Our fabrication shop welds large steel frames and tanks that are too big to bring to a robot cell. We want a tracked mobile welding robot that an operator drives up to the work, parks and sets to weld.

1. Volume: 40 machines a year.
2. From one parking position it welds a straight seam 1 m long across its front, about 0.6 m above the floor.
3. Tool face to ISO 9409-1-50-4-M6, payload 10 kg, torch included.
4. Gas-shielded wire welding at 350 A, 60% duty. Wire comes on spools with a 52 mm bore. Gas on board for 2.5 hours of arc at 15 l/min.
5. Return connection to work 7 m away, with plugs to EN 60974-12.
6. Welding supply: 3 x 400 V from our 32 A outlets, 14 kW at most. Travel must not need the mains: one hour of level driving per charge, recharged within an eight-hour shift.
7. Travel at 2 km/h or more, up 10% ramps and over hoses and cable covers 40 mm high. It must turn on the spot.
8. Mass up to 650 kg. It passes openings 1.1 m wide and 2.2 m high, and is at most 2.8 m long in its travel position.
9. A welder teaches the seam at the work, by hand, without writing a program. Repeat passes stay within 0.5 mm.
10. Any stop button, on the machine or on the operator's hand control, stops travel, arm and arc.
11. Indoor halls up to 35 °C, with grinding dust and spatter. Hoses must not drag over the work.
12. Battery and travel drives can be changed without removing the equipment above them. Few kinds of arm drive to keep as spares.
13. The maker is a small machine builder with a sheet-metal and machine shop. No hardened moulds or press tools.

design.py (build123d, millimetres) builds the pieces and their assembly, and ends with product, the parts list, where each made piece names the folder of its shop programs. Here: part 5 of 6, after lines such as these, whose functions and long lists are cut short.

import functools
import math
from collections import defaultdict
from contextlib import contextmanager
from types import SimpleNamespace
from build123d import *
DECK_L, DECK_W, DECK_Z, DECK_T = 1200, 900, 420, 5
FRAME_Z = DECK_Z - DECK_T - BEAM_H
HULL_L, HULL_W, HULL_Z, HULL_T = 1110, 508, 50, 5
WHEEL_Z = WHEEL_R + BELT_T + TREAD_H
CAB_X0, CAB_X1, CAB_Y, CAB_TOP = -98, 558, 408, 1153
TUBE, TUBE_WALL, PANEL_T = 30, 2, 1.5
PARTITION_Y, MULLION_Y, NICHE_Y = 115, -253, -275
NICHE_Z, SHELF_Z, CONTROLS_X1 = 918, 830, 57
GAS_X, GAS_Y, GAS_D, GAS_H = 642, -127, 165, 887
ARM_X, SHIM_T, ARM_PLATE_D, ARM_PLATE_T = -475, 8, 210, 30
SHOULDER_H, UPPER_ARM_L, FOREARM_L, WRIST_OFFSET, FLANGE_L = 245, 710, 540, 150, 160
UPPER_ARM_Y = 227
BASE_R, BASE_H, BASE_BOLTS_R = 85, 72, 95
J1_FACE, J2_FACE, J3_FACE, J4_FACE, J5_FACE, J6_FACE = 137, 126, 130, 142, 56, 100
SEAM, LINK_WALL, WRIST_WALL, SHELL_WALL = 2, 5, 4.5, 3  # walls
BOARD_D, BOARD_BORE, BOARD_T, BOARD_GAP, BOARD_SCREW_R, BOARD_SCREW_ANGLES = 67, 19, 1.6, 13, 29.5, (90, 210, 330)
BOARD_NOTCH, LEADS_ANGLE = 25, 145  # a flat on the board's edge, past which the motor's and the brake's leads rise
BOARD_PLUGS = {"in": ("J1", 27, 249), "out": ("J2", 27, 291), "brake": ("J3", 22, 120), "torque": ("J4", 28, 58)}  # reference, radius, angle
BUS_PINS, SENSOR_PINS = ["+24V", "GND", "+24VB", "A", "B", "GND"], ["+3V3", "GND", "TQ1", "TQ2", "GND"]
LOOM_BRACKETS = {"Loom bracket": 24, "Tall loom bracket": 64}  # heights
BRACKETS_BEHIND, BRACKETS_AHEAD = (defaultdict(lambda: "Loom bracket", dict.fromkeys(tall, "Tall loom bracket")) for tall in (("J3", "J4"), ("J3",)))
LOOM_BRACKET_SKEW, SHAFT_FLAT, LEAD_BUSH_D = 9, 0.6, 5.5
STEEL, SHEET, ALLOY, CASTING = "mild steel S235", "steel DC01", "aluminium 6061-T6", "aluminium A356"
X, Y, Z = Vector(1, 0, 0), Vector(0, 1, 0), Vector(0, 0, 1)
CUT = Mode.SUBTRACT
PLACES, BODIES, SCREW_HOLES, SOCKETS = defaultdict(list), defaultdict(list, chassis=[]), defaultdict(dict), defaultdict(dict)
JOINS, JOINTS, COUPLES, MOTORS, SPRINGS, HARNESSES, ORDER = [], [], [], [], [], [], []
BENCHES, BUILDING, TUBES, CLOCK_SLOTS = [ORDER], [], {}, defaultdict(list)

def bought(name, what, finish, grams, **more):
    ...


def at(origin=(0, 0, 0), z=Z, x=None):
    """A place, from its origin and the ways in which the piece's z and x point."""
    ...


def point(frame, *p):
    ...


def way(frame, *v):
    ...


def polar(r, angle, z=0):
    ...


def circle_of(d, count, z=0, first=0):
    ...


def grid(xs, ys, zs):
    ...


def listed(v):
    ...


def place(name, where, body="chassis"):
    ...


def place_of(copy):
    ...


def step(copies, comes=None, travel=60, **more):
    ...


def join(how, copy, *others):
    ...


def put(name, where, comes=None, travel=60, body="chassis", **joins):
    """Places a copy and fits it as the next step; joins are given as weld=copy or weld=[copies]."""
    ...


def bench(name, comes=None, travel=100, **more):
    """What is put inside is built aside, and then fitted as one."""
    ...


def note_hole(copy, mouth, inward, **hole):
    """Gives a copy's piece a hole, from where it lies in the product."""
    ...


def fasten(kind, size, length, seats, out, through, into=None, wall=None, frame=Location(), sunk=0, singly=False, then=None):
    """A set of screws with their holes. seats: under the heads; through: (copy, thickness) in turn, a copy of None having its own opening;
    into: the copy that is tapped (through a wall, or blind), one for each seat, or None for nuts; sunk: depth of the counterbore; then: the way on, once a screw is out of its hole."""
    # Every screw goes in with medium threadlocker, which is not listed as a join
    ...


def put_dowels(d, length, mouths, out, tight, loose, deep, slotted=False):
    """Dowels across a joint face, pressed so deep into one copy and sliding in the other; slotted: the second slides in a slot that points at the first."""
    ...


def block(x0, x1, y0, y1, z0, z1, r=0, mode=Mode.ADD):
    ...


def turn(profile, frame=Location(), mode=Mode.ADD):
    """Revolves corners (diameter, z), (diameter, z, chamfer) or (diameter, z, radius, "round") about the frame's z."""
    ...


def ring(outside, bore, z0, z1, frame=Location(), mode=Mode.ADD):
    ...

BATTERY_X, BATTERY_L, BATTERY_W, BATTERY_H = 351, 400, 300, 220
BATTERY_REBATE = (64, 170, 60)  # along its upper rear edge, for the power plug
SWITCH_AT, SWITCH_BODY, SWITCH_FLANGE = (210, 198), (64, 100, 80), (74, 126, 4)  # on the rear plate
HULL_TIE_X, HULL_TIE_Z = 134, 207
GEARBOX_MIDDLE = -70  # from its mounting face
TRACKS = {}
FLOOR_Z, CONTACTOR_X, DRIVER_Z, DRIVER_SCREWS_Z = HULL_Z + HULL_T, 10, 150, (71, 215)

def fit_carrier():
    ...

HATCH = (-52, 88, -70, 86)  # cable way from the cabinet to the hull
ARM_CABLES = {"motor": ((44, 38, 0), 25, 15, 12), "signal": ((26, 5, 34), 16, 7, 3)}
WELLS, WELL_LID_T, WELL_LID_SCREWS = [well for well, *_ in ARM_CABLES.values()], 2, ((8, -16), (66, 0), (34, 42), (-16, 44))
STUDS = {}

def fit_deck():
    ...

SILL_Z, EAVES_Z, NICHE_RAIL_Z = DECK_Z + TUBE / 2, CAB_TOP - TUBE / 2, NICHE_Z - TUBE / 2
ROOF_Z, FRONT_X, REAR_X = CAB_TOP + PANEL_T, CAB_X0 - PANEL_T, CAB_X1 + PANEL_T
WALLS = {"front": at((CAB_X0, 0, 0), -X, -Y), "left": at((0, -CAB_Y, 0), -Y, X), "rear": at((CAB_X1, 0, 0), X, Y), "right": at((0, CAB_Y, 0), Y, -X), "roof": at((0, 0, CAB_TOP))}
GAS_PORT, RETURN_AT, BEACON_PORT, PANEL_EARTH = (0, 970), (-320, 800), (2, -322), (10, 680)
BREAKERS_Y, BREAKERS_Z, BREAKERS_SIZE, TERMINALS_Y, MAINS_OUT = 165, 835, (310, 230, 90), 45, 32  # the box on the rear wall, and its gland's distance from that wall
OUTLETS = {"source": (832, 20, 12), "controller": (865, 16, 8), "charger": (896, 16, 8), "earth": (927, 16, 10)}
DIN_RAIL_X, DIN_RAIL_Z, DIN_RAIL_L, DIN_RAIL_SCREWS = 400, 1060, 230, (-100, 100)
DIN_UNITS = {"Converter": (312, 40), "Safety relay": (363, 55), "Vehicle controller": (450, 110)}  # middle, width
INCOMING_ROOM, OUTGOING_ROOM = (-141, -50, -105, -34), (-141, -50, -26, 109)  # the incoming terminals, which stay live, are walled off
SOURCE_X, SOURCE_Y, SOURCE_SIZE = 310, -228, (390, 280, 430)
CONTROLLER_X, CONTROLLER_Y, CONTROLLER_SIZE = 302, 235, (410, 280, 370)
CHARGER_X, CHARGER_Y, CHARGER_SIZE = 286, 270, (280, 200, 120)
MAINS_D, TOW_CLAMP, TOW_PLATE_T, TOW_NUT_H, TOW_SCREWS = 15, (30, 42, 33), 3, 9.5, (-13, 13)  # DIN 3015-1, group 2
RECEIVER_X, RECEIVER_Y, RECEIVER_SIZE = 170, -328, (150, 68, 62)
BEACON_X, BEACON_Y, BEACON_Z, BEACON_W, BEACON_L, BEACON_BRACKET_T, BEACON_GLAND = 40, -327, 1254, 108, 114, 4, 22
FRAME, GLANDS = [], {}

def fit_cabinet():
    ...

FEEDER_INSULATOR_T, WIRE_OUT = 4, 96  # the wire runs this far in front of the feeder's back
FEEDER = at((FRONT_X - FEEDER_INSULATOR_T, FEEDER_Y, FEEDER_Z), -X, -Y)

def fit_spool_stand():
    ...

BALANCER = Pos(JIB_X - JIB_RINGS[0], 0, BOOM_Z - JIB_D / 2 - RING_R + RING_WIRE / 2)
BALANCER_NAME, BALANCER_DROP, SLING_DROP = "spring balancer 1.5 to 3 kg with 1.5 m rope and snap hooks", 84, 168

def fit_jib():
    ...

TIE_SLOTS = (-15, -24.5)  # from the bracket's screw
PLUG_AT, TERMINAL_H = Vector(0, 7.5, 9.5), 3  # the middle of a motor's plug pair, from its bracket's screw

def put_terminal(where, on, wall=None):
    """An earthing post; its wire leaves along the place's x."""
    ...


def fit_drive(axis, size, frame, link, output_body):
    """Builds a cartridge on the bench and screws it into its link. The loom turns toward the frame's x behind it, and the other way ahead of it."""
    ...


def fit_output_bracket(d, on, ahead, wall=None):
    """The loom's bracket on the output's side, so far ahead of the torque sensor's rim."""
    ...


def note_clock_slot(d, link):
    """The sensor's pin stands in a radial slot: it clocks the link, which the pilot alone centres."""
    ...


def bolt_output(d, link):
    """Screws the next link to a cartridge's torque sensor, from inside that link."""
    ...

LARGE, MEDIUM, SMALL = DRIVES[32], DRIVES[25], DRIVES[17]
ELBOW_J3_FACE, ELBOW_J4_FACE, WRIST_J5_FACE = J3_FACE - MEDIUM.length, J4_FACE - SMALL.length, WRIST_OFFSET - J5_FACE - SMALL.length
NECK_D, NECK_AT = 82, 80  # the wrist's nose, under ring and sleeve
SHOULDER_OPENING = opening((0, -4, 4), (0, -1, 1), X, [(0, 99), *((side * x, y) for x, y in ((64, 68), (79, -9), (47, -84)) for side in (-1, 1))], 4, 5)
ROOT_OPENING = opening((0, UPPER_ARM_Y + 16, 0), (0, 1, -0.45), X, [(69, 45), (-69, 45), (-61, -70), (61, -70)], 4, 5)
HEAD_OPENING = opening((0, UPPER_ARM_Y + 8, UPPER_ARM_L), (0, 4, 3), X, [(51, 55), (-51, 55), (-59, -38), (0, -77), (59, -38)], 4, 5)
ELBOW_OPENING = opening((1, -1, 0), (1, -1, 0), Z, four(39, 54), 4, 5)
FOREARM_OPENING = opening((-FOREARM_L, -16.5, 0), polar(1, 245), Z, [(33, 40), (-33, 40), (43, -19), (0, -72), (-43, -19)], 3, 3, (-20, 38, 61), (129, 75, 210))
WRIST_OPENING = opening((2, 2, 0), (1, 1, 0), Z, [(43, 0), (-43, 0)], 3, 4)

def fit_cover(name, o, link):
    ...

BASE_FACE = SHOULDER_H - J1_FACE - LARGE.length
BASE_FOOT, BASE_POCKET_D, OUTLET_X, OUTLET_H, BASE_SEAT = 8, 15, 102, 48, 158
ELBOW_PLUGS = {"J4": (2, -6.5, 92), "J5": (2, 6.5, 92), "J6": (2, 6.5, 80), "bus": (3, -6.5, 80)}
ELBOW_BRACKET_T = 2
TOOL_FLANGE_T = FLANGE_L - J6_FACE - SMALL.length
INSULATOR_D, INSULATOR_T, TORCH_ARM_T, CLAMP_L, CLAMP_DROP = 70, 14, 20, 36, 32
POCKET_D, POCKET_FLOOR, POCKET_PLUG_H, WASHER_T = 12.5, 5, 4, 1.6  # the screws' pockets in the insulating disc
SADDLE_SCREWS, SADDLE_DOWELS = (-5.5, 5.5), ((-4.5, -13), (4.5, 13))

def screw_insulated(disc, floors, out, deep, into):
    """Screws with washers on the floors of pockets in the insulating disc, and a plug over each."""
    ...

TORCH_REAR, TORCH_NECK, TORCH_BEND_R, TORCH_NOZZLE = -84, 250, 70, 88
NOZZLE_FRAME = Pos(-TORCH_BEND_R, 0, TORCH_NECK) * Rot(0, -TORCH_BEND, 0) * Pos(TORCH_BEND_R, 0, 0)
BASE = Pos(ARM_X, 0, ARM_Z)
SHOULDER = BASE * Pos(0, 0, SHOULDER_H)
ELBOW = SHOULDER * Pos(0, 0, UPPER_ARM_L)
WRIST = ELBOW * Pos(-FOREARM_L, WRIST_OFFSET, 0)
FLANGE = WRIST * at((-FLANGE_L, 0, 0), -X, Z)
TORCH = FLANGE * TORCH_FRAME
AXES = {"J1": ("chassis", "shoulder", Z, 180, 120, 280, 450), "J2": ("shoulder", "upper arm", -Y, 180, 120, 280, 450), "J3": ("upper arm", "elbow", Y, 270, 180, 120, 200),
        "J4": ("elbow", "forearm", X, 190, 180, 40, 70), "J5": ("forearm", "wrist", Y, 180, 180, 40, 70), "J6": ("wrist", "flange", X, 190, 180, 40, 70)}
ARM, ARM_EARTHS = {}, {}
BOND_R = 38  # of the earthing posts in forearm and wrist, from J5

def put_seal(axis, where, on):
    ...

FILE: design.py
def fit_arm():
    with bench("arm", Z, 60):
        base = put("Arm base", BASE)
        cap = put("Outlet cap", BASE * at((OUTLET_X, 0, 24), X, Y), X)
        fasten("Cap screw", 4, 20, grid([-29, 29], [0], [12]), Z, [(cap, 12)], base, frame=place_of(cap), sunk=10)
        ARM_EARTHS["outside"] = put_terminal(BASE * at((OUTLET_X - 8, 20, OUTLET_H), Z, Y), base)
        ARM_EARTHS["base"] = put_terminal(BASE * at(polar(65, 180, BASE_FACE - LARGE.web), -Z, -Y), base)
        put_seal("J1", SHOULDER * Pos(0, 0, -J1_FACE - SEAM), put("Base ring", BASE * Pos(0, 0, BASE_H), Z, glue=base))
        with bench("shoulder", Z, 110):
            shoulder = put("Shoulder", SHOULDER, body="shoulder")
            ARM["J1"] = fit_drive("J1", 32, SHOULDER * at((0, 0, -J1_FACE), Z, Y), shoulder, "chassis")
            ARM["J2"] = fit_drive("J2", 32, SHOULDER * at((0, J2_FACE, 0), -Y, -Z), shoulder, "upper arm")
        bolt_output(ARM["J1"], base)
        put_seal("J2", SHOULDER * at((0, J2_FACE, 0), Y), shoulder)
        upper_arm = put("Upper arm", SHOULDER, Y, 110, "upper arm")
        bolt_output(ARM["J2"], upper_arm)
        ARM["J3"] = fit_drive("J3", 25, ELBOW * at((0, J3_FACE, 0), Y, -Z), upper_arm, "elbow")
        put_seal("J3", ELBOW * at((0, ELBOW_J3_FACE + SEAM, 0), -Y), upper_arm)
        elbow = put("Elbow", ELBOW, -Y, 60, "elbow")
        bolt_output(ARM["J3"], elbow)
        put_seal("J4", ELBOW * at((SEAM - J4_FACE, 0, 0), -X), put("Forearm ring", ELBOW * at((-ELBOW_J4_FACE, 0, 0), -X), -X, body="elbow", glue=elbow))
        with bench("forearm", -X, 70):
            forearm = put("Forearm", ELBOW, body="forearm")
            ARM["J4"] = fit_drive("J4", 17, ELBOW * at((-J4_FACE, 0, 0), -X, -Y), forearm, "elbow")
            ARM["J5"] = fit_drive("J5", 17, ELBOW * at((-FOREARM_L, J5_FACE, 0), -Y, X), forearm, "wrist")
            for key, angle in (("forearm", 9), ("forearm onward", -9)):
                ARM_EARTHS[key] = put_terminal(ARM["J5"].frame * Pos(polar(BOND_R, angle, SMALL.web)), forearm, SMALL.web)
        bolt_output(ARM["J4"], elbow)
        ARM["J4"].output_bracket = fit_output_bracket(ARM["J4"], elbow, SMALL.web, SMALL.web)
        for key, z in (("elbow", -42), ("elbow onward", 42)):
            ARM_EARTHS[key] = put_terminal(ELBOW * at((SMALL.web - ELBOW_J4_FACE, 0, z), X, Y), elbow, SMALL.web)
        bracket = put("Elbow bracket", ELBOW * at((-35.5, ELBOW_J3_FACE - MEDIUM.web, 0), -Y, Z), -Y, 20, "elbow")
        fasten("Cap screw", 3, 10, grid([-5.5, 5.5], [9], [ELBOW_BRACKET_T]), Z, [(bracket, ELBOW_BRACKET_T)], elbow, MEDIUM.web, place_of(bracket))
        with bench("wrist", Y, 70):
            wrist = put("Wrist", WRIST, body="wrist")
            put_seal("J5", ELBOW * at((-FOREARM_L, J5_FACE + SEAM, 0), -Y), put("Wrist collar", WRIST * at((0, -WRIST_J5_FACE, 0), -Y), -Y, body="wrist", glue=wrist))
        bolt_output(ARM["J5"], wrist)
        ARM_EARTHS["wrist"] = put_terminal(WRIST * at((0, SMALL.web - WRIST_J5_FACE, 0), Y, (1, 0, -1)) * Pos(0, -BOND_R), wrist, SMALL.web)
        ARM["J6"] = last = fit_drive("J6", 17, WRIST * at((-J6_FACE, 0, 0), X, -Y), wrist, "flange")
        wire_arm()
        put("Wrist ring", WRIST * at((-NECK_AT, 0, 0), -X), -X, 80, "wrist", glue=wrist)
        put_seal("J6", WRIST * at((-NECK_AT - 54, 0, 0), -X), put("Flange sleeve", WRIST * at((-NECK_AT - 14, 0, 0), -X, Z), -X, 80, "wrist", glue=wrist))
        with bench("tool flange", -X, 60):
            flange = put("Tool flange", FLANGE * Pos(0, 0, -TOOL_FLANGE_T), body="flange")
            note_hole(flange, point(FLANGE, 25, 0, 0), X, d=6, depth=8, ream=True, blind=True)
            put("Dowel 6x12", FLANGE * Pos(25, 0, -7), -X, 20, "flange", press=flange)
        circle, count, thread, length = SMALL.outer
        note_clock_slot(last, flange)
        fasten("Cap screw", thread, length, circle_of(circle, count, -SMALL.length - SMALL.web, 180 / count), -Z, [(flange, SMALL.web)], last.sensor, SMALL.sensor_t - 0.5, last.frame, TOOL_FLANGE_T - SMALL.web)
        put("Status lens", SHOULDER, SHOULDER_OPENING.plane.z_dir, body="shoulder", glue=fit_cover("Shoulder cover", SHOULDER_OPENING, shoulder))
        for name, o, link in (("Root cover", ROOT_OPENING, upper_arm), ("Head cover", HEAD_OPENING, upper_arm), ("Elbow cover", ELBOW_OPENING, elbow),
                              ("Forearm cover", FOREARM_OPENING, forearm), ("Wrist cover", WRIST_OPENING, wrist)):
            fit_cover(name, o, link)
    for seat in circle_of(2 * BASE_BOLTS_R, 4, BASE_FOOT, 45):
        fasten("Cap screw", 8, 25, [seat], Z, [(base, BASE_FOOT)], "Arm plate-1", ARM_PLATE_T, BASE, then=Y * math.copysign(450, seat.Y))
    h = Harness("Arm earth")
    h.run(h.stud("deck", STUDS["arm"], -Y), h.terminal("base", ARM_EARTHS["outside"]))
    h.wire("PE", "2.5 mm2 flex green-yellow", 0, "deck.1", "base.1")

    saddle = place("Torch saddle", TORCH * Rot(0, 0, 180), "flange")
    with bench("torch bracket", -X, 30):
        disc = put("Insulating disc", FLANGE, body="flange")
        note_hole(disc, point(FLANGE, 25, 0, 0), -X, d=6.1, depth=5.5, blind=True)
        with bench("torch arm", -X, 60):
            arm = put("Torch arm", FLANGE * at((0, -TORCH_ARM_T / 2, 0), Y, Z), body="flange")
            put_dowels(4, 10, [point(TORCH, -CLAMP_DROP, y, z) for y, z in SADDLE_DOWELS], way(TORCH, X), arm, saddle, 6, slotted=True)
        screw_insulated(disc, grid([-7.5, 7.5], [0], [INSULATOR_T - POCKET_FLOOR]), -Z, INSULATOR_T - POCKET_FLOOR + 4, arm)
    screw_insulated(disc, circle_of(50, 4, POCKET_FLOOR, 45), Z, INSULATOR_T - POCKET_FLOOR, flange)
    step([saddle], way(TORCH, X))
    fasten("Cap screw", 5, 16, grid([6 - CLAMP_DROP], [0], SADDLE_SCREWS), X, [(saddle, 6)], arm, frame=TORCH, sunk=8)
    step([place(name, TORCH, "flange") for name in ("Torch", "Neck collar")], way(TORCH, X))
    cap = put("Torch cap", TORCH, way(TORCH, X), body="flange")
    join("clamp", cap, "Torch-1")
    fasten("Cap screw", 4, 12, grid([5.5], [-25, 25], [-10, 10]), X, [(cap, 5), (None, 1)], saddle, frame=TORCH, sunk=9)
    put("Gas nozzle", TORCH * NOZZLE_FRAME, way(TORCH * NOZZLE_FRAME, Z), 90, "flange")
    wire_torch()

    for axis, (before, after, direction, swing, speed, rated, peak) in AXES.items():
        d = ARM[axis]
        line = {"type": "hinge", "at": listed(d.frame.position), "axis": listed(direction)}
        JOINTS.append({"name": axis, "on": before, "moves": after, "range": [-swing, swing], **line})
        JOINTS.append({"name": f"{axis} rotor", "on": d.body, "moves": f"{axis} rotor", **line})
        COUPLES.append({"follows": f"{axis} rotor", "drive": axis, "ratio": d.j.ratio * (-1 if d.body == before else 1), "between": [d.generator, d.output], "unit": True})
        MOTORS.append({"joint": axis, "by": [d.stator, d.rotor], "rated": rated, "peak": peak, "speed": speed, "brake": True})

# ---------------------------------------------------------------- wiring
# Rails and what they feed:
#   3 x 400 V 25 A  trailing cable -> main switch and breakers on the rear wall -> welding source (20 A); 230 V 10 A each to the arm controller and the charger
#   48 V 80 A       battery with its pole fuse -> power plug -> lockable 80 A breaker in the battery switch -> two contactors -> track driver -> both track motors
#                   (28 A, 70 A at peak), their brakes and encoders; charger (12 A) -> 15 A fuse in the battery switch
#   24 V 2.5 A      battery switch, 2 A fuse -> control feed -> power switch -> converter -> safety relay, vehicle controller, buttons and the pendant's base station,
#                   and through two of the relay's contacts the contactors' coils (0.4 A each); the vehicle controller feeds the gauge and switches the beacon
#   200 V phases    six amplifiers in the arm controller -> motor cable -> looms -> a plug pair at each motor, with its own earth (4 A in J1 and J2, 2.5 A in J3, 1 A in the wrist)
#   24 V 0.4 A      arm controller -> signal cable -> joint boards in a chain, each with two encoders and the torque sensor on two processors; they answer on a twisted RS-485 pair
#   24 V 1.5 A      the brakes' own supply (+24VB), which the arm controller's stop circuit cuts -> joint boards, each of which also switches its coil's return
#   weld current    source -> feeder -> torch hose -> torch; work -> work clamp -> return lead from the reel -> return socket -> source
#   stop            stop button and the pendant's stop in series on both channels of the safety relay, which opens the contactors, stops the arm controller
#                   and blocks the arc, each on two channels; the reset button acts only through the mirror contacts of both contactors
#   earth           breaker box -> frame, switchboard and deck -> arm base -> bonding wire to posts in elbow, forearm and wrist

# Free length from each end or hold to the next; the track driver's cables let the front lid come 120 forward, to be unplugged
FREE_LENGTHS = {
    "Battery lead": [385],
    "Fused branches": [130, 350],
    "Battery +": [180, 300, 215],
    "Driver +": [245, 450],
    "Battery -": [175, 305, 145],
    "Driver -": [245, 450],
    "Motor left": [320],
    "Encoder left": [200, 300],
    "Motor right": [320],
    "Encoder right": [200, 300],
    "Driver bus": [195, 300],
    "Battery bus": [190, 345, 130],
    "Charge": [255, 335, 420],
    "Rear panel earth": [190],
    "Weld lead": [370],
    "Weld return": [405, 135],
    "Feeder control": [105],
    "Source bus": [160],
    "Arm bus": [280],
    "Arm motor cable": [70, 435, 515],
    "Arm signal cable": [70, 430, 320, 205],
    "Arm earth": [130],
    "Mains": [452, 267, 470, 91],
    "Source supply": [117, 205],
    "Controller supply": [120, 235, 300],
    "Charger supply": [120, 195, 250, 170, 135],
    "Earth": [120, 155, 220, 225, 425, 180, 105],
    "Gas": [610, 395, 390],
    "Drive bus": [345, 520, 525],
    "Gauge bus": [325, 480],
    "Pendant bus": [475],
    "Pendant link": [485],
    "Control loom": [80, 42, 300, 85, 80, 95, 85, 290, 315, 520, 370, 215, 90, 105, 90, 90, 105, 110, 260],
    "Control feed": [520, 335, 335, 475],
    "Beacon": [275, 540],
    "Torch hose": [1150, 1050],
    **{f"J{k} motor": [lead, 35] for k, lead in enumerate((80, 80, 70, 65, 65, 65), 1)},
    **{f"J{k} brake": [37] for k in range(1, 7)},
    "J6 sensor": [185],
    "Arm loom": [150, 200, 110, 202, 235, 755, 285, 75, 80, 75, 75, 70, 85, 80, 66, 59, 70, 110, 115, 110, 110, 105, 55, 55, 45, 44, 130],
    "Forearm loom": [38, 38, 30, 31, 208, 282, 110, 115, 70, 110, 78, 80, 80, 80, 110, 150],
    "Wrist loom": [45, 198, 72, 72, 115, 60, 68, 135, 115],
}
ROUND_SOCKETS = {"M12": (14, 9), "M17": (20, 10), "M23": (30, 12), "M40": (44, 16)}  # collar: diameter, height
FLAT_SOCKETS = {"C13": (25.4, 0, 17.4, 17), "RJ45": (13.9, 0, 13.4, 13), "heavy-duty": (74, 0, 44, 12), "SB175": (55, 0, 26, 23), "pluggable 3.81": (1.2, 3.81, 11.4, 6), "pluggable 5.08": (2.2, 5.08, 15.4, 8),
                "JST XH": (2.8, 2.5, 6.2, 6), "JST GH": (1.6, 1.25, 4.6, 3)}  # width, more a pin, height, depth
STUD_H, GLAND_H, TERMINAL_PITCH, MOUNT_H = 10, 10, 7, 7


def draw_socket(by, frame, size):
    """The socket, stud, gland or terminals of a bought unit; size: pins, or a lead's diameter."""
    if by[:3] in ROUND_SOCKETS:
        d, high = ROUND_SOCKETS[by[:3]]
        turn([(0, 0), (d, 0), (d, high, 0.5), (d - 3, high), (d - 3, 1), (d - 6, 1), (d - 6, high - 1), (0, high - 1)], frame)
    elif by.startswith("ring"):
        d = int(by[6:])
        turn([(0, 0), (2.4 * d, 0), (2.2 * d, size), (d, size), (d, size + 0.3 * d), (1.6 * d, size + 0.3 * d), (1.6 * d, size + d, 1), (0, size + d)], frame)
    elif by in ("lead", "fitting"):
        turn([(0, 0), (size + 8, 0), (size + 8, GLAND_H, 2), (0, GLAND_H)], frame)
    elif by == "ferrule":
        for k in range(size):
            ring(5, 0, -10, 0, frame * Pos((k - (size - 1) / 2) * TERMINAL_PITCH, 0), CUT)
    else:
        wide, pitch, high, deep = next(v for k, v in FLAT_SOCKETS.items() if by.startswith(k))
        with Locations(frame):
            Box(wide + pitch * size, high, 2 * deep, mode=CUT)
        with Locations(frame * Pos(0, 0, -deep / 2 - 1)):  # the row of contacts
            Box(0.6 * (wide + pitch * size), high / 6, deep)


@bought("Tie mount", "adhesive cable tie mount 28 x 28", "black plastic", 3)
def make_tie_mount():
    with BuildPart() as part:
        block(-14, 14, -14, 14, 0, 2, 2)
        block(-7, 7, -4, 4, 2, MOUNT_H)
        block(-3, 3, -4, 4, 2, MOUNT_H - 2, mode=CUT)
    return part.part


@bought("Earth stud", "earthing weld stud M6 with flange and nut", "zinc steel", 9, material=STEEL)
def make_earth_stud():
    with BuildPart() as part:
        draw_socket("ring M6", Location(), STUD_H)
    return part.part


def stick_on(name, where, how, on):
    """A small fitting; in the cabinet it is handed down the aisle between source and controller."""
    copy, p, up = place(name, where), where.position, way(where, Z)
    in_aisle = (p.X > HATCH[1] and p.Z >= DECK_Z and on != "Welding source-1") or on == "Window panel-1"
    step([copy], path=[listed(v) for v in (up * 12, Y * (-45 - p.Y), X * (300 - p.X), Z * 800)]) if in_aisle else step([copy], up, 12)
    join(how, copy, on)
    return copy


class Harness:
    """Laid at the step that the assembly has reached, or after a copy that is named."""

    def __init__(self, name, after=None):
        self.ends, self.holds, self.runs, self.lengths = {}, {}, [], iter(FREE_LENGTHS.get(name, ()))
        self.entry = {"name": name, "after": after or BENCHES[-1][-1]["put"][0], "ends": self.ends, "holds": self.holds, "runs": self.runs}
        HARNESSES.append(self.entry)

    def end(self, key, on, by, where, out, **more):
        self.ends[key] = {**({"on": on} if on else {}), "by": by, "at": listed(where), "out": listed(out), **more}
        return key

    def socket(self, key, on, by, where, out, size=0, row=None, **more):
        """An end on the face of a bought unit, which gets its socket there."""
        frame, stud = at(where, out, row), by.startswith("ring")
        own = place_of(on).inverse() * frame
        SOCKETS[on.rpartition("-")[0]][tuple(listed(own.position))] = (by, own, size)
        mouth = point(frame, 0, 0, size if stud else GLAND_H if by in ("lead", "fitting") else ROUND_SOCKETS.get(by[:3], (0, 0))[1])
        if by == "ferrule":
            more["pitch"] = TERMINAL_PITCH
        return self.end(key, on, by, mouth, way(frame, X) if stud else out, row=listed(out if stud else way(frame, X)), **more)

    def plug(self, key, board, ref, **more):
        self.ends[key] = {"board": board, "ref": ref, **more}
        return key

    def stud(self, key, stud, out):
        return self.end(key, stud, "ring M6", point(place_of(stud), Z * STUD_H), out, row=listed(way(place_of(stud), Z)))

    def terminal(self, key, post, **more):
        where = place_of(post)
        return self.end(key, post, "ring M3", point(where, Z * TERMINAL_H), way(where, X), row=listed(way(where, Z)), **more)

    def inline(self, key, bracket, columns, middle, out, mates, **more):
        """One half of a Micro-Fit pair that sits in a bracket's window; middle and out are in the bracket's frame."""
        where = place_of(bracket)
        return self.end(key, bracket, f"Micro-Fit 2x{columns}", point(where, middle), way(where, out), row=listed(way(where, Y if out.Z else X)), mates=mates, **more)

    def hold(self, where, along, **by):
        key = f"h{len(self.holds) + 1}"
        self.holds[key] = {**by, "at": listed(where), "along": listed(along)}
        return key

    def tie(self, on, foot, up, along, d):
        """Sticks a tie mount on, and ties a bundle of diameter d to it."""
        self.entry["after"] = mount = stick_on("Tie mount", at(foot, up, along), "glue", on)
        return self.hold(Vector(foot) + up * (MOUNT_H + d / 2 + 0.2), along, tie=mount)

    def run(self, *stops, **more):
        via = []
        for stop in stops:
            via += [stop] if stop is stops[-1] else [stop, next(self.lengths, 0)] if isinstance(stop, str) else [[round(c, 1) + 0 for c in Vector(stop)]]
        self.runs.append({"via": via, **more})

    def wire(self, net, kind, amps, *pins):
        """A wire, or a daisy chain through more than two pins."""
        self.entry.setdefault("wires", []).extend([net, a, b, kind, amps] for a, b in zip(pins, pins[1:]))

    def cores(self, kind, d, cores, start, end, **more):
        """A cable between two ends, pin to like pin; cores are (net, colour, amps), or None for an empty pin."""
        cores = [[core[0], str(k), str(k), *core[1:]] for k, core in enumerate(cores, 1) if core]
        self.entry.setdefault("cables", []).append({"kind": kind, "d": d, "from": start, "to": end, **({"cores": cores} if cores else {}), **more})

    def cable(self, kind, d, cores, *stops, **more):
        """A harness that is one cable."""
        self.run(*stops)
        self.cores(kind, d, cores, stops[0], stops[-1], **more)

    def can(self, *stops):
        self.cable("3x0.34 screened twisted-pair CAN cable", CAN_D, CAN, *stops)


def single(net, colour, amps):
    return [(net, colour, amps), ("N", "blue", amps), ("PE", "green-yellow", 0)]


def three_phase(nets, amps):
    return [*zip(nets, ("brown", "black", "grey"), [amps] * 3), ("PE", "green-yellow", 0)]


CAN, CAN_D = [("SCREEN", "bare", 0), None, ("CANGND", "black", 0.1), ("CANH", "white", 0.05), ("CANL", "blue", 0.05)], 5.5  # M12 pins of CiA 303-1; pin 2, the bus supply, is not used
PHASES = {32: ("AWG20", 4), 25: ("AWG22", 2.5), 17: ("AWG24", 1)}
BUS_CORES = [*zip(BUS_PINS, ("red", "blue", "orange", "white", "violet", "black"), (0.4, 1.9, 1.5, 0.05, 0.05, 0.5))]
SENSOR_CORES = [*zip(SENSOR_PINS, ("red", "black", "orange", "yellow", "brown"), (0.01, 0.01, 0.001, 0.001, 0.01))]
TWISTED_PAIR, BOND_WIRE = "AWG28 flex PTFE twisted pair", "AWG18 flex PTFE green-yellow"


class Loom(Harness):
    """A loom inside the arm, all of fine-stranded PTFE wires. It crosses each joint along the axis, through the cable tube, and is tied on both sides.
    There its wires lie loose, with no jacket, screen or braid, none of which would bear the twist. The bus is a twisted pair, and so is each torque channel with its own return."""

    def across(self, d, y, **more):
        """A tie through the slots of the finger behind a cartridge, for a loom that passes under it."""
        where = place_of(d.holders[0])
        return self.hold(point(where, 0, y, LOOM_BRACKETS[d.bracket] - 3), way(where, X), tie=d.holders[0], **more)

    def beside(self, d, bracket, **more):
        """A tie at the edge of a bracket's finger, which keeps the loom on the joint's axis."""
        where = place_of(bracket) * Rot(0, 0, LOOM_BRACKET_SKEW) * Pos(-1, -BOARD_SCREW_R, LOOM_BRACKETS[bracket.rpartition("-")[0]] + 0.5) * Rot(0, 20, 0)
        return self.hold(point(where, 4.5, 0, 0), way(where, Z), tie=bracket, **more)

    def behind(self, d, **more):
        return self.beside(d, d.holders[0], **more)

    def ahead(self, d, **more):
        return self.beside(d, d.output_bracket, **more)

    def motor_plug(self, d, **more):
        return self.inline(d.axis, d.holders[1], 2, PLUG_AT, -Y, f"{d.axis} motor.plug", keyed="numbered sleeve", **more)

    def elbow_plugs(self, out, other, **more):
        return [self.inline(f"elbow {key}", "Elbow bracket-1", columns, (x, ELBOW_BRACKET_T / 2, z), out, f"{other}.elbow {key}", keyed="numbered sleeve", **more)
                for key, (columns, x, z) in ELBOW_PLUGS.items()]

    def motor(self, d, start, end, first=1):
        gauge, amps = PHASES[d.size]
        for k, (net, colour, load) in enumerate(motor_cores(d)):
            self.wire(net, f"{gauge} flex PTFE {colour}", load, f"{start}.{first + k}", f"{end}.{k + 1}")

    def bus(self, start, end):
        for k, ((net, colour, amps), kind) in enumerate(zip(BUS_CORES, ["AWG24 flex PTFE"] * 3 + [TWISTED_PAIR] * 2 + ["AWG28 flex PTFE"]), 1):
            self.wire(net, f"{kind} {colour}", amps, f"{start}.{k}", f"{end}.{k}")

    def sensor(self, start, end):
        for k, ((net, colour, amps), kind) in enumerate(zip(SENSOR_CORES, ["AWG28 flex PTFE"] + [TWISTED_PAIR] * 4), 1):
            self.wire(net, f"{kind} {colour}", amps, f"{start}.{k}", f"{end}.{k}")

    def sensor_plug(self, d):
        return self.socket(f"{d.axis} sensor", d.sensor, "JST GH 5", point(d.frame, 0, -d.j.tube[0] / 2 - 9, -d.j.length - 3), way(d.frame, -Z), 5, way(d.frame, X), keyed="numbered sleeve")

    def joint(self, d, behind, ahead, plugs, loop=((-8, -12, 17), (-4, -27, 3))):
        """The branches to a cartridge's plugs, and its torque sensor's lead, which loops back from the tie ahead."""
        high, high_ahead = LOOM_BRACKETS[d.bracket], LOOM_BRACKETS[BRACKETS_AHEAD[d.axis]]
        for key, points in plugs.items():
            end = self.motor_plug(d) if key == "motor" else self.plug(f"{d.axis} {key}", d.board, BOARD_PLUGS[key][0], keyed="numbered sleeve")
            self.run(behind, *(point(d.frame, x, y, d.j.board_top + high + z) for x, y, z in points), end)
        if "torque" in plugs:
            self.run(ahead, *(point(d.frame, x, y, -d.j.length - high_ahead - z) for x, y, z in loop), self.sensor_plug(d))
            self.sensor(f"{d.axis} torque", f"{d.axis} sensor")


BRANCHES = {"motor": [(2, -8, 8), (-20, -27, -4)], "in": [(4, -10, 11), (-8, -25, 2)], "out": [(9, -10, 11), (10, -26, 2)], "torque": [(10, 10, 11), (15, 24, 2)]}  # from the tie's height


def motor_cores(d):
    return three_phase([phase + d.axis[1] for phase in "UVW"], PHASES[d.size][1])


def through(d):
    """From behind a cartridge, through its cable tube."""
    return [point(d.frame, 0, 0, d.j.tube_end + 2), point(d.frame, 0, 0, -d.j.length - 2)]


def wire_drive(d, loom):
    """The leads of motor and brake rise past the board's flat, inside the bore through which the cartridge enters its link."""
    j, here, up = d.j, functools.partial(point, d.frame), way(d.frame, Z)
    h = Harness(f"{d.axis} motor", d.last)
    plug, rise = h.inline("plug", d.holders[1], 2, PLUG_AT, Y, f"{loom}.{d.axis}", fitted_in_place=True), polar(BOARD_NOTCH + 4, LEADS_ANGLE + 8, j.board_z)
    h.run(h.end("stator", d.stator, "lead", here(-j.lead_r, 0, j.stator_z + j.stator[2]), up), here(-j.lead_r, 0, j.brake_top + 1), here(rise), plug)
    h.run(h.terminal("earth", d.earth), here(polar(BOARD_NOTCH + 6, LEADS_ANGLE, j.board_z)), plug)
    for k, (net, colour, amps) in enumerate(motor_cores(d), 1):
        h.wire(net, f"{PHASES[d.size][0]} flex PTFE {colour}", amps, "earth.1" if net == "PE" else f"stator.{k}", f"plug.{k}")
    h, coil = Harness(f"{d.axis} brake", d.last), polar(BOARD_NOTCH + 4, LEADS_ANGLE - 14, j.brake_top)
    h.run(h.end("coil", d.brake, "lead", here(coil), up), here(coil + Z * (BOARD_GAP + 12)), h.plug("board", d.board, BOARD_PLUGS["brake"][0]))
    h.wire("+24VB", "AWG26 PTFE red", 0.25, "coil.1", "board.1")
    h.wire("BRAKE", "AWG26 PTFE black", 0.25, "coil.2", "board.2")


def wire_arm():
    """Three looms, with plug pairs in the elbow and under the forearm's cover. The forearm's and the wrist's are threaded through their cartridges on the bench,
    so that J4, which has no cover, is plugged and tied before it goes in."""
    (j1, j2, j3, j4, j5, j6), now = ARM.values(), BENCHES[-1][-1]["put"][0]
    for d, loom in zip(ARM.values(), ["Arm loom"] * 3 + ["Forearm loom"] * 2 + ["Wrist loom"]):
        wire_drive(d, loom)

    h = Loom("Arm loom")
    base, shoulder, root, head, elbow = h.ahead(j1), h.behind(j1), h.ahead(j2), h.behind(j3), h.ahead(j3)
    loops = {"motor": ((54, -22, 22), (38, -48, 12), (8, -36, 8)), "signal": ((-20, 44, 22), (-50, 12, 12), (-36, -30, 10), (-8, -30, 8))}
    for kind, ((_, x, y), _, _, columns) in ARM_CABLES.items():
        h.run(h.inline(kind, "Plug plate-1", columns, (x, y, WELL_LID_T / 2), Z, f"Arm {kind} cable.arm"), *(point(BASE, p) for p in loops[kind]), base)
    h.run(h.terminal("base earth", ARM_EARTHS["base"]), point(BASE, -40, -34, 18), point(BASE, -10, -26, 12), base)
    rise = [point(SHOULDER, 0, UPPER_ARM_Y + y, z) for y, z in ((15, 70), (0, 350), (48, UPPER_ARM_L - 70))]
    h.run(base, *through(j1)[::-1], shoulder, *through(j2), root)
    h.run(root, *rise, head, cover="braid")
    h.run(head, *through(j3), elbow)
    h.joint(j1, shoulder, base, BRANCHES)
    h.joint(j2, shoulder, root, {**BRANCHES, "out": [(34, -9, 14), (18, -22, 8)], "torque": [(34, 9, 14), (22, 21, 6)]})  # these two join the loom under J1's tie
    h.joint(j3, head, elbow, BRANCHES)
    for end in (*h.elbow_plugs(-Y, "Forearm loom"), h.terminal("elbow earth", ARM_EARTHS["elbow"])):
        h.run(elbow, end)
    for k, d in enumerate(ARM.values()):
        h.motor(d, "motor", d.axis if k < 3 else f"elbow {d.axis}", 4 * k + 1)
    for ends in (("signal", "J1 in"), ("J1 out", "J2 in"), ("J2 out", "J3 in"), ("J3 out", "elbow bus")):
        h.bus(*ends)
    h.wire("PE", BOND_WIRE, 0, "base earth.1", "elbow earth.1")
    # From the shoulder one tail is threaded down J1 and the other through J2 and J3, with bare crimped contacts; their housings are pinned afterwards
    for key, end in h.ends.items():
        if not key.startswith(("J1", "J2")) or key.endswith("sensor"):
            end["fitted_in_place"] = True

    h = Loom("Forearm loom", j4.last)
    elbow, near, far = h.ahead(j4, after=now), h.behind(j4), h.across(j5, sum(TIE_SLOTS) / 2, after=now)
    for end in h.elbow_plugs(Y, "Arm loom", after=now, fitted_in_place=True):
        h.run(end, elbow)
    h.run(elbow, *through(j4)[::-1], near)
    h.run(near, point(ELBOW, 80 - FOREARM_L, -22, 8), point(ELBOW, 25 - FOREARM_L, -32, 7), far, cover="braid")
    h.joint(j4, near, elbow, BRANCHES, ((-8, -12, 24), (-4, -26, 9)))
    h.joint(j5, far, None, {"motor": [(-16, 10, -4), (-18, -10, -3), (-20, -27, -5)], "in": [(-17, 9, -3), (-18, -8, 2), (-10, -24, 0)]})
    h.run(far, *(point(j5.frame, x, y, j5.j.board_top + 20) for x, y in ((14, 10), (18, -26))), h.inline("J6", j5.holders[2], 2, PLUG_AT, -Y, "Wrist loom.forearm", keyed="numbered sleeve"))
    for key in ("J5", "J5 in", "J6"):
        h.ends[key]["after"] = now
    for d in (j4, j5, j6):
        h.motor(d, f"elbow {d.axis}", d.axis)
    h.bus("elbow bus", "J4 in")
    h.bus("J4 out", "J5 in")
    h.run(h.terminal("elbow earth", ARM_EARTHS["elbow onward"], after=now, fitted_in_place=True), point(ELBOW, -62, 26, 30), point(ELBOW, -42, 8, 12), elbow)
    h.run(far, *(point(j5.frame, p) for p in ((-14, 14, 88), (-4, 25, 82), (24, 28, 74), (44, 22, 55), (62, 12, 26))), h.terminal("forearm earth", ARM_EARTHS["forearm"], after=now))
    h.wire("PE", BOND_WIRE, 0, "elbow earth.1", "forearm earth.1")

    h = Loom("Wrist loom", j5.last)
    near, far = h.behind(j5), h.across(j6, -BOARD_SCREW_R, after=now)
    h.run(h.inline("forearm", j5.holders[2], 2, PLUG_AT, Y, "Forearm loom.J6", keyed="numbered sleeve"), point(j5.frame, 18, 12, j5.j.board_top + 22), near)
    h.run(near, *through(j5), point(j6.frame, 24, 0, J6_FACE - 6), far)
    h.joint(j5, near, far, {key: BRANCHES[key] for key in ("out", "torque")}, ((-10, -10, 46), (-4, -26, 26)))
    h.joint(j6, far, None, {"motor": [(-14, -4, -3), (-20, -27, -4)], "in": [(-16, -5, 0), (-12, -22, 2)]})
    for key in ("J6", "J6 in"):
        h.ends[key].update(after=now, fitted_in_place=True)
    h.motor(j6, "forearm", "J6")
    h.bus("J5 out", "J6 in")
    h.run(h.terminal("forearm earth", ARM_EARTHS["forearm onward"], after=now), *(point(j5.frame, p) for p in ((62, -6, 28), (46, -2, 70), (20, 0, 98))), near)
    h.run(far, *(point(WRIST, p) for p in ((-6, 14, 12), (10, 4, 20), (30, -22, 8))), h.terminal("wrist earth", ARM_EARTHS["wrist"], after=now, fitted_in_place=True))
    h.wire("PE", BOND_WIRE, 0, "forearm earth.1", "wrist earth.1")

    h = Loom("J6 sensor", j6.last)
    h.run(h.plug("board", j6.board, BOARD_PLUGS["torque"][0]), point(j6.frame, 6, 10, j6.j.board_top + 19), *through(j6), h.sensor_plug(j6))
    h.sensor("board", "J6 sensor")


def boot(size, cable):
    """Is stretched 3% over the terminal's nut; the cable leaves along x."""
    d, nut_top, half = 2 * size + 9, STUD_H + size, cable / 2 + 5
    with BuildPart() as part:
        turn([(0, 2), (d, 2), (d, nut_top + 3, 3), (0, nut_top + 3)])
        block(0, 30, -half, half, 2, nut_top + 3)
        turn([(0, 0), (d - 4, 0), (d - 4, STUD_H + size / 2), (1.55 * size, STUD_H + size / 2), (1.55 * size, nut_top), (0, nut_top)], mode=CUT)
        block(size, 30, 1.5 - half, half - 1.5, 0, nut_top + 1.5, mode=CUT)
    return part.part


@bought("Stud boot", "insulating boot for an M8 terminal and its lug", "black rubber", 8, material="rubber EPDM", flexible=True)
def make_stud_boot():
    return boot(8, 10)


@bought("Weld stud boot", "insulating boot for an M10 terminal and its 70 mm2 lug", "black rubber", 12, material="rubber EPDM", flexible=True)
def make_weld_stud_boot():
    return boot(10, WELD_D)


def put_boots(name, h):
    for stud in (end for end in h.ends.values() if end["by"].startswith("ring")):
        up = Vector(stud["row"])
        put(name, at(Vector(stud["at"]) - up * STUD_H, up, Vector(stud["out"])), up, 25, press=stud["on"])


def wire_hull():
    hull, box, driver, battery, switch = "Hull tub-1", "Contactor box-1", "Track driver-1", "Battery-1", "Battery switch-1"
    lid, face, wall, rear = FLOOR_Z + 100, HULL_T - HULL_L / 2 + 60, HULL_W / 2 - HULL_T, BATTERY_X + BATTERY_L / 2
    on_switch = lambda by, x, y, *more: h.socket("switch", switch, by, point(place_of(switch), x, y, -SWITCH_BODY[2]), -X, *more)
    deep, long, high = BATTERY_REBATE
    h = Harness("Battery lead")  # its plug lies right behind the door, and is laid on top of the rear hoop while the battery is drawn out
    h.run(h.socket("battery", battery, "SB175", (rear - deep / 2, BATTERY_W / 2 - long, FLOOR_Z + BATTERY_H - high / 2), Y),
          (515, 90, 258), (480, 105, 310), (420, 108, 330), (385, 160, 318), (410, 200, 288), on_switch("lead", -8, 32, 20))
    h.wire("BAT+", "35 mm2 flex red", 63, "battery.1", "switch.1")
    h.wire("BAT-", "35 mm2 flex black", 63, "battery.2", "switch.2")
    for pole, colour, y, across, lane, up in (("+", "red", -45, -14, 272, Z), ("-", "black", -12, 14, 240, -X)):
        h = Harness(f"Battery {pole}")
        h.run(on_switch("lead", across, 0, 10), h.tie(hull, (300, wall, lane), -Y, -X, 10.1), (150, 210, lane), h.tie("Hull tie-2", Vector(HULL_TIE_X, 90, HULL_TIE_Z) + up * TUBE / 2, up, -Y, 10.1),
              h.socket("box", box, "ring M8", (CONTACTOR_X + 22, y, lid), Z, STUD_H, X))
        h.wire(f"MAIN{pole}", f"35 mm2 flex {colour}", 63, "switch.1", "box.1")
        put_boots("Stud boot", h)
        h = Harness(f"Driver {pole}")
        h.run(h.socket("a", box, "ring M8", (CONTACTOR_X - 25, y, lid), Z, STUD_H, -X), h.tie(hull, (-230, y + 28, FLOOR_Z), Z, -X, 10.1),
              h.socket("b", driver, "ring M8", (face - 20, y + 28, DRIVER_Z + 85), Z, STUD_H, X))
        h.wire(f"DRIVE{pole}", f"35 mm2 flex {colour}", 63, "a.1", "b.1")
        put_boots("Stud boot", h)
    h = Harness("Fused branches")
    h.cable("3x2.5 cable", 8.5, [("CHARGE+", "red", 12), ("MAIN-", "black", 12), ("+48V", "brown", 1.3)], on_switch("M12 power", 10, -32), h.tie(hull, (300, wall, 195), -Y, -X, 8.5),
            (130, 225, 140), (55, 190, 115), h.socket("box", box, "M12 power", (CONTACTOR_X + 15, 75, FLOOR_Z + 60), Y, keyed="coloured ring"))
    for name, t in TRACKS.items():
        inner = t.side * (HULL_W / 2 - HULL_T + GEARBOX_MIDDLE - 55)
        h = Harness(f"Motor {name}")
        h.cable("4x6 cable", 14, three_phase("UVW", 28), h.socket("motor", t.motor, "lead", (-215, inner, WHEEL_Z), Y * -t.side, 14), h.socket("driver", driver, "M40 4", (face, t.side * 48, DRIVER_Z + 30), X, keyed="coded insert"))
        h = Harness(f"Encoder {name}")
        cores = zip(("+5V", "0V", "CLK+", "CLK-", "DATA+", "DATA-", "BRAKE+", "BRAKE-"), ("white", "brown", "green", "yellow", "grey", "pink", "blue", "red"), (0.2, 0.2, 0.02, 0.02, 0.02, 0.02, 0.6, 0.6))
        h.cable("8x0.25 screened twisted-pair cable", 6.5, cores, h.socket("motor", t.motor, "lead", (-125, inner, WHEEL_Z), Y * -t.side, 6.5), h.tie(hull, (-270, t.side * 85, FLOOR_Z), Z, -X, 6.5),
                h.socket("driver", driver, "M12 8", (face, t.side * 56, DRIVER_Z - 45), X, keyed="coloured ring"))
    h = Harness("Driver bus")
    h.can(h.socket("box", box, "M12 5", (CONTACTOR_X - 45, 48, FLOOR_Z + 35), -X), h.tie(hull, (-270, 48, FLOOR_Z), Z, -X, CAN_D), h.socket("driver", driver, "M12 5", (face, 20, DRIVER_Z - 45), X))
    h = Harness("Battery bus")
    h.can(h.socket("box", box, "M12 5", (CONTACTOR_X - 25, -75, FLOOR_Z + 60), -Y), *(h.tie(hull, (x, -wall, FLOOR_Z + z), Y, X, CAN_D) for x, z in ((90, 110), (420, 140))),
          h.socket("battery", battery, "M12 5", (rear - 24, -BATTERY_W / 2, FLOOR_Z + 140), -Y))


def start_arm_cables(plugs, beam):
    """Each is clipped into the loose plug plate and drawn down through its well; then it is gripped by its gland, and tied under the deck while this is on the bench."""
    for (kind, ((_, x, y), _, d, columns)), lane in zip(ARM_CABLES.items(), (-40, 34)):
        h, grip = Harness(f"Arm {kind} cable"), f"Arm {kind} gland-1"
        ARM_CABLE_STARTS[kind] = h, (h.inline("arm", plugs, columns, (x, y, WELL_LID_T / 2), -Z, f"Arm loom.{kind}", fitted_in_place=True, after=plugs),
                                     h.hold(point(place_of(grip), 0, 0, 12), -Z, by=grip),
                                     (ARM_X + x + 100, (y + lane) / 2, FRAME_Z - 5 * d), h.tie(beam, (place_of(beam).position.X, lane, FRAME_Z), -Z, X, d))


ARM_CABLE_STARTS = {}
SOURCE_FRONT, SOURCE_SIDE, SOURCE_TOP = SOURCE_X - SOURCE_SIZE[0] / 2, SOURCE_Y + SOURCE_SIZE[1] / 2, DECK_Z + SOURCE_SIZE[2]
CONTROLLER_SIDE, BOARD_Y = CONTROLLER_Y - CONTROLLER_SIZE[1] / 2, PARTITION_Y - TUBE / 2 - 2
MAINS_X, MAINS_Z, MAINS_END_Y, TOW_CLAMPS_Y = DECK_L / 2 + TOW_PLATE_T + TOW_CLAMP[2] / 2, 388, -845, (-395, -130)
WELD_CABLE, WELD_D, WELD_AMPS = "welding cable H01N2-D 70 mm2", 15, 270  # 350 A at 60% duty


def wire_power():
    source, controller, board, feeder, charger_end = "Welding source-1", "Arm controller-1", "Switchboard plate-1", "Wire feeder-1", CHARGER_X - CHARGER_SIZE[0] / 2

    def terminals(key, count):
        """From the terminals in the breaker box, out through their gland."""
        z = OUTLETS[key][0]
        return (h.socket("box", "Breaker box-1", "ferrule", (REAR_X + 70, BREAKERS_Y + OUTGOING_ROOM[1], z), -Y, count, Z),
                h.hold(point(place_of(GLANDS[key]), 0, 0, 10), -X, by=GLANDS[key]))

    on_board = lambda x, z, d: h.tie(board, (x, BOARD_Y, z), -Y, -X, d)
    on_feeder = lambda by, y, z, *more: h.socket("feeder", feeder, by, (FEEDER.position.X, y, z), X, *more)
    h = Harness("Mains")
    h.cable("5x6 PUR cable", MAINS_D, [*three_phase(("L1", "L2", "L3"), 24), ("N", "blue", 6)], h.end("supply", None, "open", (MAINS_X, MAINS_END_Y, MAINS_Z), Y),
            *(h.hold((MAINS_X, y, MAINS_Z), Y, by=f"Cable clamp-{k}") for k, y in enumerate(TOW_CLAMPS_Y, 1)), (MAINS_X, 10, 405), (MAINS_X - 5, TERMINALS_Y, 500),
            h.hold(point(place_of("Mains gland-1"), 0, 0, 16), Z, by="Mains gland-1"),
            h.socket("box", "Breaker box-1", "ferrule", (REAR_X + MAINS_OUT, TERMINALS_Y, BREAKERS_Z + INCOMING_ROOM[3]), -Z, 5, Y))
    h = Harness("Source supply")
    h.cable("4x4 cable", 12, three_phase(("L1", "L2", "L3"), 19), *terminals("source", 4), h.socket("source", source, "lead", (420, SOURCE_SIDE, 820), Y, 12))
    h = Harness("Controller supply")
    h.cable("3x1.5 cable", 8, single("L1", "brown", 5), *terminals("controller", 3), on_board(330, 846, 8), (190, 40, 825), (140, 5, 785),
            h.socket("controller", controller, "C13", (135, CONTROLLER_SIDE, 755), -Y))
    h = Harness("Charger supply")
    h.cable("3x1.5 cable", 8, single("L2", "brown", 3.5), *terminals("charger", 3), on_board(370, 877, 8), on_board(130, 877, 8), (50, 92, 865), h.tie("Upper shelf-1", (25, 160, SHELF_Z + 2), Z, Y, 8),
            h.socket("charger", "Charger-1", "C13", (charger_end, 240, 880), -X))
    h = Harness("Charge")
    h.cable("2x2.5 cable", 8.5, [("CHARGE+", "red", 12), ("MAIN-", "black", 12)], h.socket("charger", "Charger-1", "lead", (charger_end, 310, 880), -X, 8.5), h.tie("Upper shelf-1", (-25, 160, SHELF_Z + 2), Z, -Y, 8.5),
            (-30, 70, 810), (-45, 75, 720), h.tie("Mullion-1", (CAB_X0 + TUBE, PARTITION_Y, 600), X, -Z, 8.5), (-25, 62, DECK_Z), h.socket("box", "Contactor box-1", "M12 power", (CONTACTOR_X - 25, 48, FLOOR_Z + 100), Z))
    h = Harness("Earth")
    split = on_board(200, 908, 10)
    h.run(*terminals("earth", 3), on_board(410, 908, 10), split, (70, 70, 900), h.stud("frame", STUDS["frame"], Z))
    h.run(split, (110, 65, 850), (95, 70, 740), h.tie(controller, (120, CONTROLLER_SIDE, 560), -Y, -Z, 5), (175, 65, 470), h.stud("deck", STUDS["deck"], X))
    h.run(split, h.stud("plate", STUDS["plate"], X))
    for k, stud in enumerate(("frame", "deck", "plate"), 1):
        h.wire("PE", "6 mm2 flex green-yellow", 0, f"box.{k}", f"{stud}.1")
    h = Harness("Rear panel earth")
    h.run(h.stud("frame", STUDS["mullion"], -Z), h.stud("panel", STUDS["panel"], -Z))
    h.wire("PE", "6 mm2 flex green-yellow", 0, "frame.1", "panel.1")
    h, start = ARM_CABLE_STARTS["motor"]
    phases = [core for k, size in enumerate((32, 32, 25, 17, 17, 17), 1) for core in three_phase([f"{net}{k}" for net in "UVW"], PHASES[size][1])]
    h.cable("24x0.75 screened robot cable", ARM_CABLES["motor"][2], phases, *start, (55, -45, DECK_Z), (130, -65, 560),
            h.socket("controller", controller, "heavy-duty 24", (200, CONTROLLER_SIDE, 660), -Y, after=board, amps=10))
    h, start = ARM_CABLE_STARTS["signal"]
    h.cable("6x0.5 screened twisted-pair cable", ARM_CABLES["signal"][2], BUS_CORES, *start, (60, 34, DECK_Z), h.tie("Deck plate-1", (200, 0, DECK_Z), Z, X, 7), (300, -10, 470),
            h.socket("controller", controller, "M12 8", (320, CONTROLLER_SIDE, 520), -Y, after=board))
    h = Harness("Weld lead")
    h.cable(WELD_CABLE, WELD_D, [], h.socket("source", source, "ring M10", (SOURCE_FRONT, -325, 500), -X, 20, Z), on_feeder("ring M10", -325, 822, 22, -Z), amps=WELD_AMPS)
    put_boots("Weld stud boot", h)
    h = Harness("Weld return")
    h.cable(WELD_CABLE, WELD_D, [], h.socket("source", source, "ring M10", (483, SOURCE_SIDE, 500), Y, 20, Z), (512, -66, 765), h.tie("Rear panel-1", (CAB_X1, -180, RETURN_AT[1]), -X, -Y, WELD_D),
            h.socket("socket", "Return socket-1", "ring M10", point(place_of("Return socket-1"), 0, 0, -24), -X, 2, Y), amps=WELD_AMPS)
    put_boots("Weld stud boot", h)
    h = Harness("Feeder control")
    cores = zip(("MOTOR+", "MOTOR-", "VALVE+", "VALVE-", "TACHO+", "TACHO-"), ("red", "black", "brown", "blue", "white", "grey"), (2, 2, 0.3, 0.3, 0.02, 0.02))
    h.cable("6x0.75 cable", 8, cores, h.socket("source", source, "M17 6", (SOURCE_FRONT, -300, 825), -X), on_feeder("M17 6", -305, 858))
    h = Harness("Gas")
    outlet = place_of("Gas cylinder-1") * at((0, 42, GAS_H - 56), Y)
    h.cable("PU hose 6x4", 6, [], h.end("cylinder", "Gas cylinder-1", "fitting", outlet.position, way(outlet, Z)),
            point(place_of("Gas cylinder-1"), 0, GAS_D / 2 + 20, GAS_H - 180), (690, -15, 1010), (620, GAS_PORT[0], 972), point(WALLS["rear"], *GAS_PORT, 0), (520, -30, 970),
            h.tie("Rear panel-1", (CAB_X1, -130, GAS_PORT[1]), -X, -Y, 6), (500, -230, 930), (430, -270, 885), h.tie(source, (280, -330, SOURCE_TOP), Z, -X, 6), on_feeder("fitting", -345, 860, 6))
    h = Harness("Source bus")
    h.cable("Cat6", 5.5, [], h.socket("controller", controller, "RJ45", (450, CONTROLLER_SIDE, 690), -Y, keyed="red boot"), h.socket("source", source, "RJ45", (450, SOURCE_SIDE, 630), Y))
    h = Harness("Arm bus")
    h.cable("Cat6", 5.5, [], h.socket("plc", "Vehicle controller-1", "RJ45", (490, BOARD_Y - 56, DIN_RAIL_Z - 45), -Z), (490, 25, 800), h.socket("controller", controller, "RJ45", (485, CONTROLLER_SIDE, 750), -Y, keyed="blue boot"))


def on_receiver(h, by, x):
    """A socket in the radio receiver's back, which is reached from inside the cabinet."""
    return h.socket("radio", "Radio receiver-1", by, (RECEIVER_X + x, RECEIVER_Y + RECEIVER_SIZE[1] / 2, NICHE_Z + 32), Y)


def wire_data():
    """Each data link is a screened twisted-pair cable of its own, apart from the control loom, and is not tied to the welding source."""
    board, rail = "Switchboard plate-1", "Roof rail-2"
    on_plc = lambda by, x: h.socket("plc", "Vehicle controller-1", by, (DIN_UNITS["Vehicle controller"][0] + x, BOARD_Y - 90, DIN_RAIL_Z - 6), -Y, keyed="coloured ring")
    h = Harness("Drive bus")
    h.can(on_plc("M12 5", -34), (385, -85, 1050), (325, -45, 1030), (275, 50, 1012), h.tie(board, (200, BOARD_Y, 1010), -Y, -X, CAN_D), (0, 80, 960), (-50, 40, 800),
          h.tie("Window panel-1", (CAB_X0, 70, 700), X, -Z, CAN_D), (-30, 20, DECK_Z), h.socket("box", "Contactor box-1", "M12 5", (CONTACTOR_X - 28, 19, FLOOR_Z + 100), Z))
    h = Harness("Gauge bus")
    h.cable("4x0.25 screened twisted-pair cable", 5, [("+24V", "brown", 0.1), ("0V", "white", 0.1), ("GAUGEA", "green", 0.05), ("GAUGEB", "yellow", 0.05)], on_plc("M12 4", 0), (420, -200, 1095),
            h.tie(rail, (300, NICHE_Y + TUBE / 2, EAVES_Z), Y, -X, 5), (120, -235, 1105), (-25, -260, 1085),
            h.socket("gauge", "Battery gauge-1", "JST XH 4", point(place_of("Battery gauge-1"), 0, 0, -26), Y, 4, keyed="numbered sleeve"))
    h = Harness("Pendant bus")
    h.can(on_plc("M12 5", 34), (450, -140, 1040), (330, -150, 990), (215, -170, 960), on_receiver(h, "M12 5", 0))
    h = Harness("Pendant link")
    h.cable("Cat6", 5.5, [], on_receiver(h, "RJ45", 36), (230, -200, 935), (330, -100, 890), (350, -10, 770), h.socket("controller", "Arm controller-1", "RJ45", (350, CONTROLLER_SIDE, 750), -Y, keyed="green boot"))


# Pins of the control loom's plugs, in their order. The relay's six contacts are volt-free and take two pins each: two switch 24 V onto the contactors' coils
CONTROL_PINS = {
    "converter": ["+24V", "+24VK1", "+24VK2", "0V", "0VK"],
    "relay": ["+24V", "0V", "S11", "S12", "S21", "S22", "READY", "S33", "S34"],
    "contacts": ["+24VK1", "K1", "+24VK2", "K2", *(f"ES{k}{side}" for k in range(1, 5) for side in "AB")],
    "plc": ["+24V", "0V", "READY", "KEYS", *(f"KEY{k}" for k in range(1, 5))],
    "hull": ["S33", "MIRROR", "K1", "K2", "0VK"],
    "arm": ["ES1A", "ES1B", "ES2A", "ES2B"],
    "radio": ["+24V", "0V", "STOP1", "S12", "STOP2", "S22"],
    "stop": ["S11", "STOP1", "S21", "STOP2"],
    "arc": ["ES3A", "ES3B", "ES4A", "ES4B"],
    "reset": ["MIRROR", "S34"],
    **{f"key{k}": ["KEYS", f"KEY{k}"] for k in range(1, 5)},
}

def wire_controls():
    h, board, source = Harness("Control loom"), "Switchboard plate-1", "Welding source-1"

    def under(key, unit, out):
        count = len(CONTROL_PINS[key])
        return h.socket(key, f"{unit}-1", f"pluggable 3.81 {count}", (DIN_UNITS[unit][0], BOARD_Y - out, DIN_RAIL_Z - 45), -Z, count)

    def behind(key, copy, depth):
        count = len(CONTROL_PINS[key])
        return h.socket(key, copy, f"JST XH {count}", point(place_of(copy), 0, 0, -depth), Y, count, keyed="numbered sleeve")

    far, middle, near = (h.tie(board, (x, BOARD_Y, 945), -Y, -X, 10) for x in (410, 335, 295))
    top = h.tie(source, (180, -125, SOURCE_TOP), Z, -X, 10)
    h.run(far, middle, near, (275, 40, 935), (265, -70, 885), top, cover="braid")
    h.run(under("plc", "Vehicle controller", 25), far)
    h.run(under("relay", "Safety relay", 25), middle)
    h.run(under("contacts", "Safety relay", 55), middle)
    h.run(under("converter", "Converter", 25), near)
    h.run(h.socket("arm", "Arm controller-1", "M12 4", (450, CONTROLLER_SIDE, 750), -Y), (455, 15, 790), (465, 15, 900), far, cover="braid")
    h.run(top, (85, -110, 830), h.tie(source, (SOURCE_FRONT, -112, 640), -X, -Z, 5), (40, -70, 520), (5, 5, DECK_Z), h.socket("hull", "Contactor box-1", "M12 8", (CONTACTOR_X + 22, 48, FLOOR_Z + 100), Z), cover="braid")
    panel_back = h.hold((-12, -300, 1020), -Y)
    h.run(top, (50, -160, 900), (-10, -240, 1005), panel_back, cover="braid")
    h.run(top, (115, -140, 900), (125, -195, 945), on_receiver(h, "M12 8", -36), cover="braid")
    h.run(panel_back, behind("stop", "Stop button-1", 32))
    for k in range(1, 5):
        h.run(panel_back, behind(f"key{k}", f"Push button-{k}", 30))
    h.run(panel_back, behind("reset", "Push button-5", 30))
    h.run(near, (235, 60, 915), (230, 15, 830), h.socket("arc", source, "M12 4", (230, SOURCE_SIDE, 780), Y, keyed="yellow ring"), cover="braid")
    nets = defaultdict(list)
    for key, pins in CONTROL_PINS.items():
        for k, net in enumerate(pins, 1):
            nets[net].append(f"{key}.{k}")
    heavy = {"+24V": ("orange", 1.2), "0V": ("blue", 1.2), "+24VK1": ("orange", 0.4), "+24VK2": ("orange", 0.4), "K1": ("brown", 0.4), "K2": ("brown", 0.4), "0VK": ("blue", 0.8)}
    for net, pins in nets.items():
        colour, amps = heavy.get(net, ("yellow" if net[0] in "SE" else "white", 0.05))
        h.wire(net, f"AWG{22 if net in heavy else 24} {colour}", amps, *pins)


def wire_feed():
    """The battery's voltage has a harness and a 63 V plug of its own, apart from the stop circuit."""
    h, source = Harness("Control feed"), "Welding source-1"
    top = h.tie(source, (180, -165, SOURCE_TOP), Z, X, 4)
    h.run(h.socket("hull", "Contactor box-1", "M12 4", (CONTACTOR_X, 18, FLOOR_Z + 100), Z), (10, -30, DECK_Z), (50, -110, 520), h.tie(source, (SOURCE_FRONT, -150, 640), -X, Z, 4),
          (80, -175, 760), (95, -165, 860), top, cover="sleeve")
    h.run(top, (270, -130, 885), (305, -10, 950), h.socket("converter", "Converter-1", "pluggable 5.08 2", (DIN_UNITS["Converter"][0], BOARD_Y - 58, DIN_RAIL_Z - 45), -Z, 2), cover="sleeve")
    h.run(top, (70, -180, 920), (20, -260, 1080), h.socket("switch", "Power switch-1", "JST XH 2", point(place_of("Power switch-1"), 0, 0, -30), Y, 2, keyed="numbered sleeve"), cover="sleeve")
    for net, colour, *pins in (("+48V", "red", "hull.1", "switch.1"), ("ON", "red", "switch.2", "converter.1"), ("MAIN-", "black", "hull.3", "converter.2")):
        h.wire(net, f"AWG22 {colour}", 1.3, *pins)


def wire_beacon():
    h = Harness("Beacon")
    h.cable("2x0.5 cable", 5, [("BEACON", "brown", 0.4), ("0V", "blue", 0.4)], h.end("beacon", "Beacon-1", "lead", (*BEACON_PORT, BEACON_Z - BEACON_W / 2 - BEACON_GLAND), -Z),
            (*BEACON_PORT, 1125), (12, -285, 1090), h.tie("Roof rail-2", (150, NICHE_Y + TUBE / 2, EAVES_Z), Y, X, 5), (380, -150, 1060), (415, 0, 965),
            h.socket("plc", "Vehicle controller-1", "pluggable 3.81 2", (415, BOARD_Y - 56, DIN_RAIL_Z - 45), -Z, 2, fitted_in_place=True))
    h.entry["after"] = "@beacon"


TORCH_HOSE_D = 22


def wire_torch():
    """The torch's own hose, 2.2 m long, has the wire's liner, the weld lead and the gas tube in one jacket; it hangs in a strap from the balancer's hook."""
    h = Harness("Torch hose")
    sling = point(BALANCER, -8, 0, -SLING_DROP - 13 - TORCH_HOSE_D / 2)
    h.cable("coaxial MAG torch hose 350 A", TORCH_HOSE_D, [], h.end("feeder", "Feeder outlet-1", "fitting", point(FEEDER, 0, 110, WIRE_OUT), Z),
            h.hold(sling, (-0.8, 0.6, 0), tie="Balancer hook-1"), h.end("torch", "Torch-1", "fitting", point(TORCH, 0, 0, TORCH_REAR), way(TORCH, -Z)))


# ---------------------------------------------------------------- the whole machine

fit_carrier()
fit_deck()
fit_cabinet()
fit_spool_stand()
fit_jib()
fit_arm()


# J1 to J6 along a straight seam of 1 m in front of the machine
WELD_PASS = [(-18, 27, -11, -39, 9, 27), (-3, 23, -26, -23, 19, 13), (8, 22, -35, 4, 27, 1), (11, 24, -35, 41, 30, -12), (18, 30, -24, 70, 30, -27)]
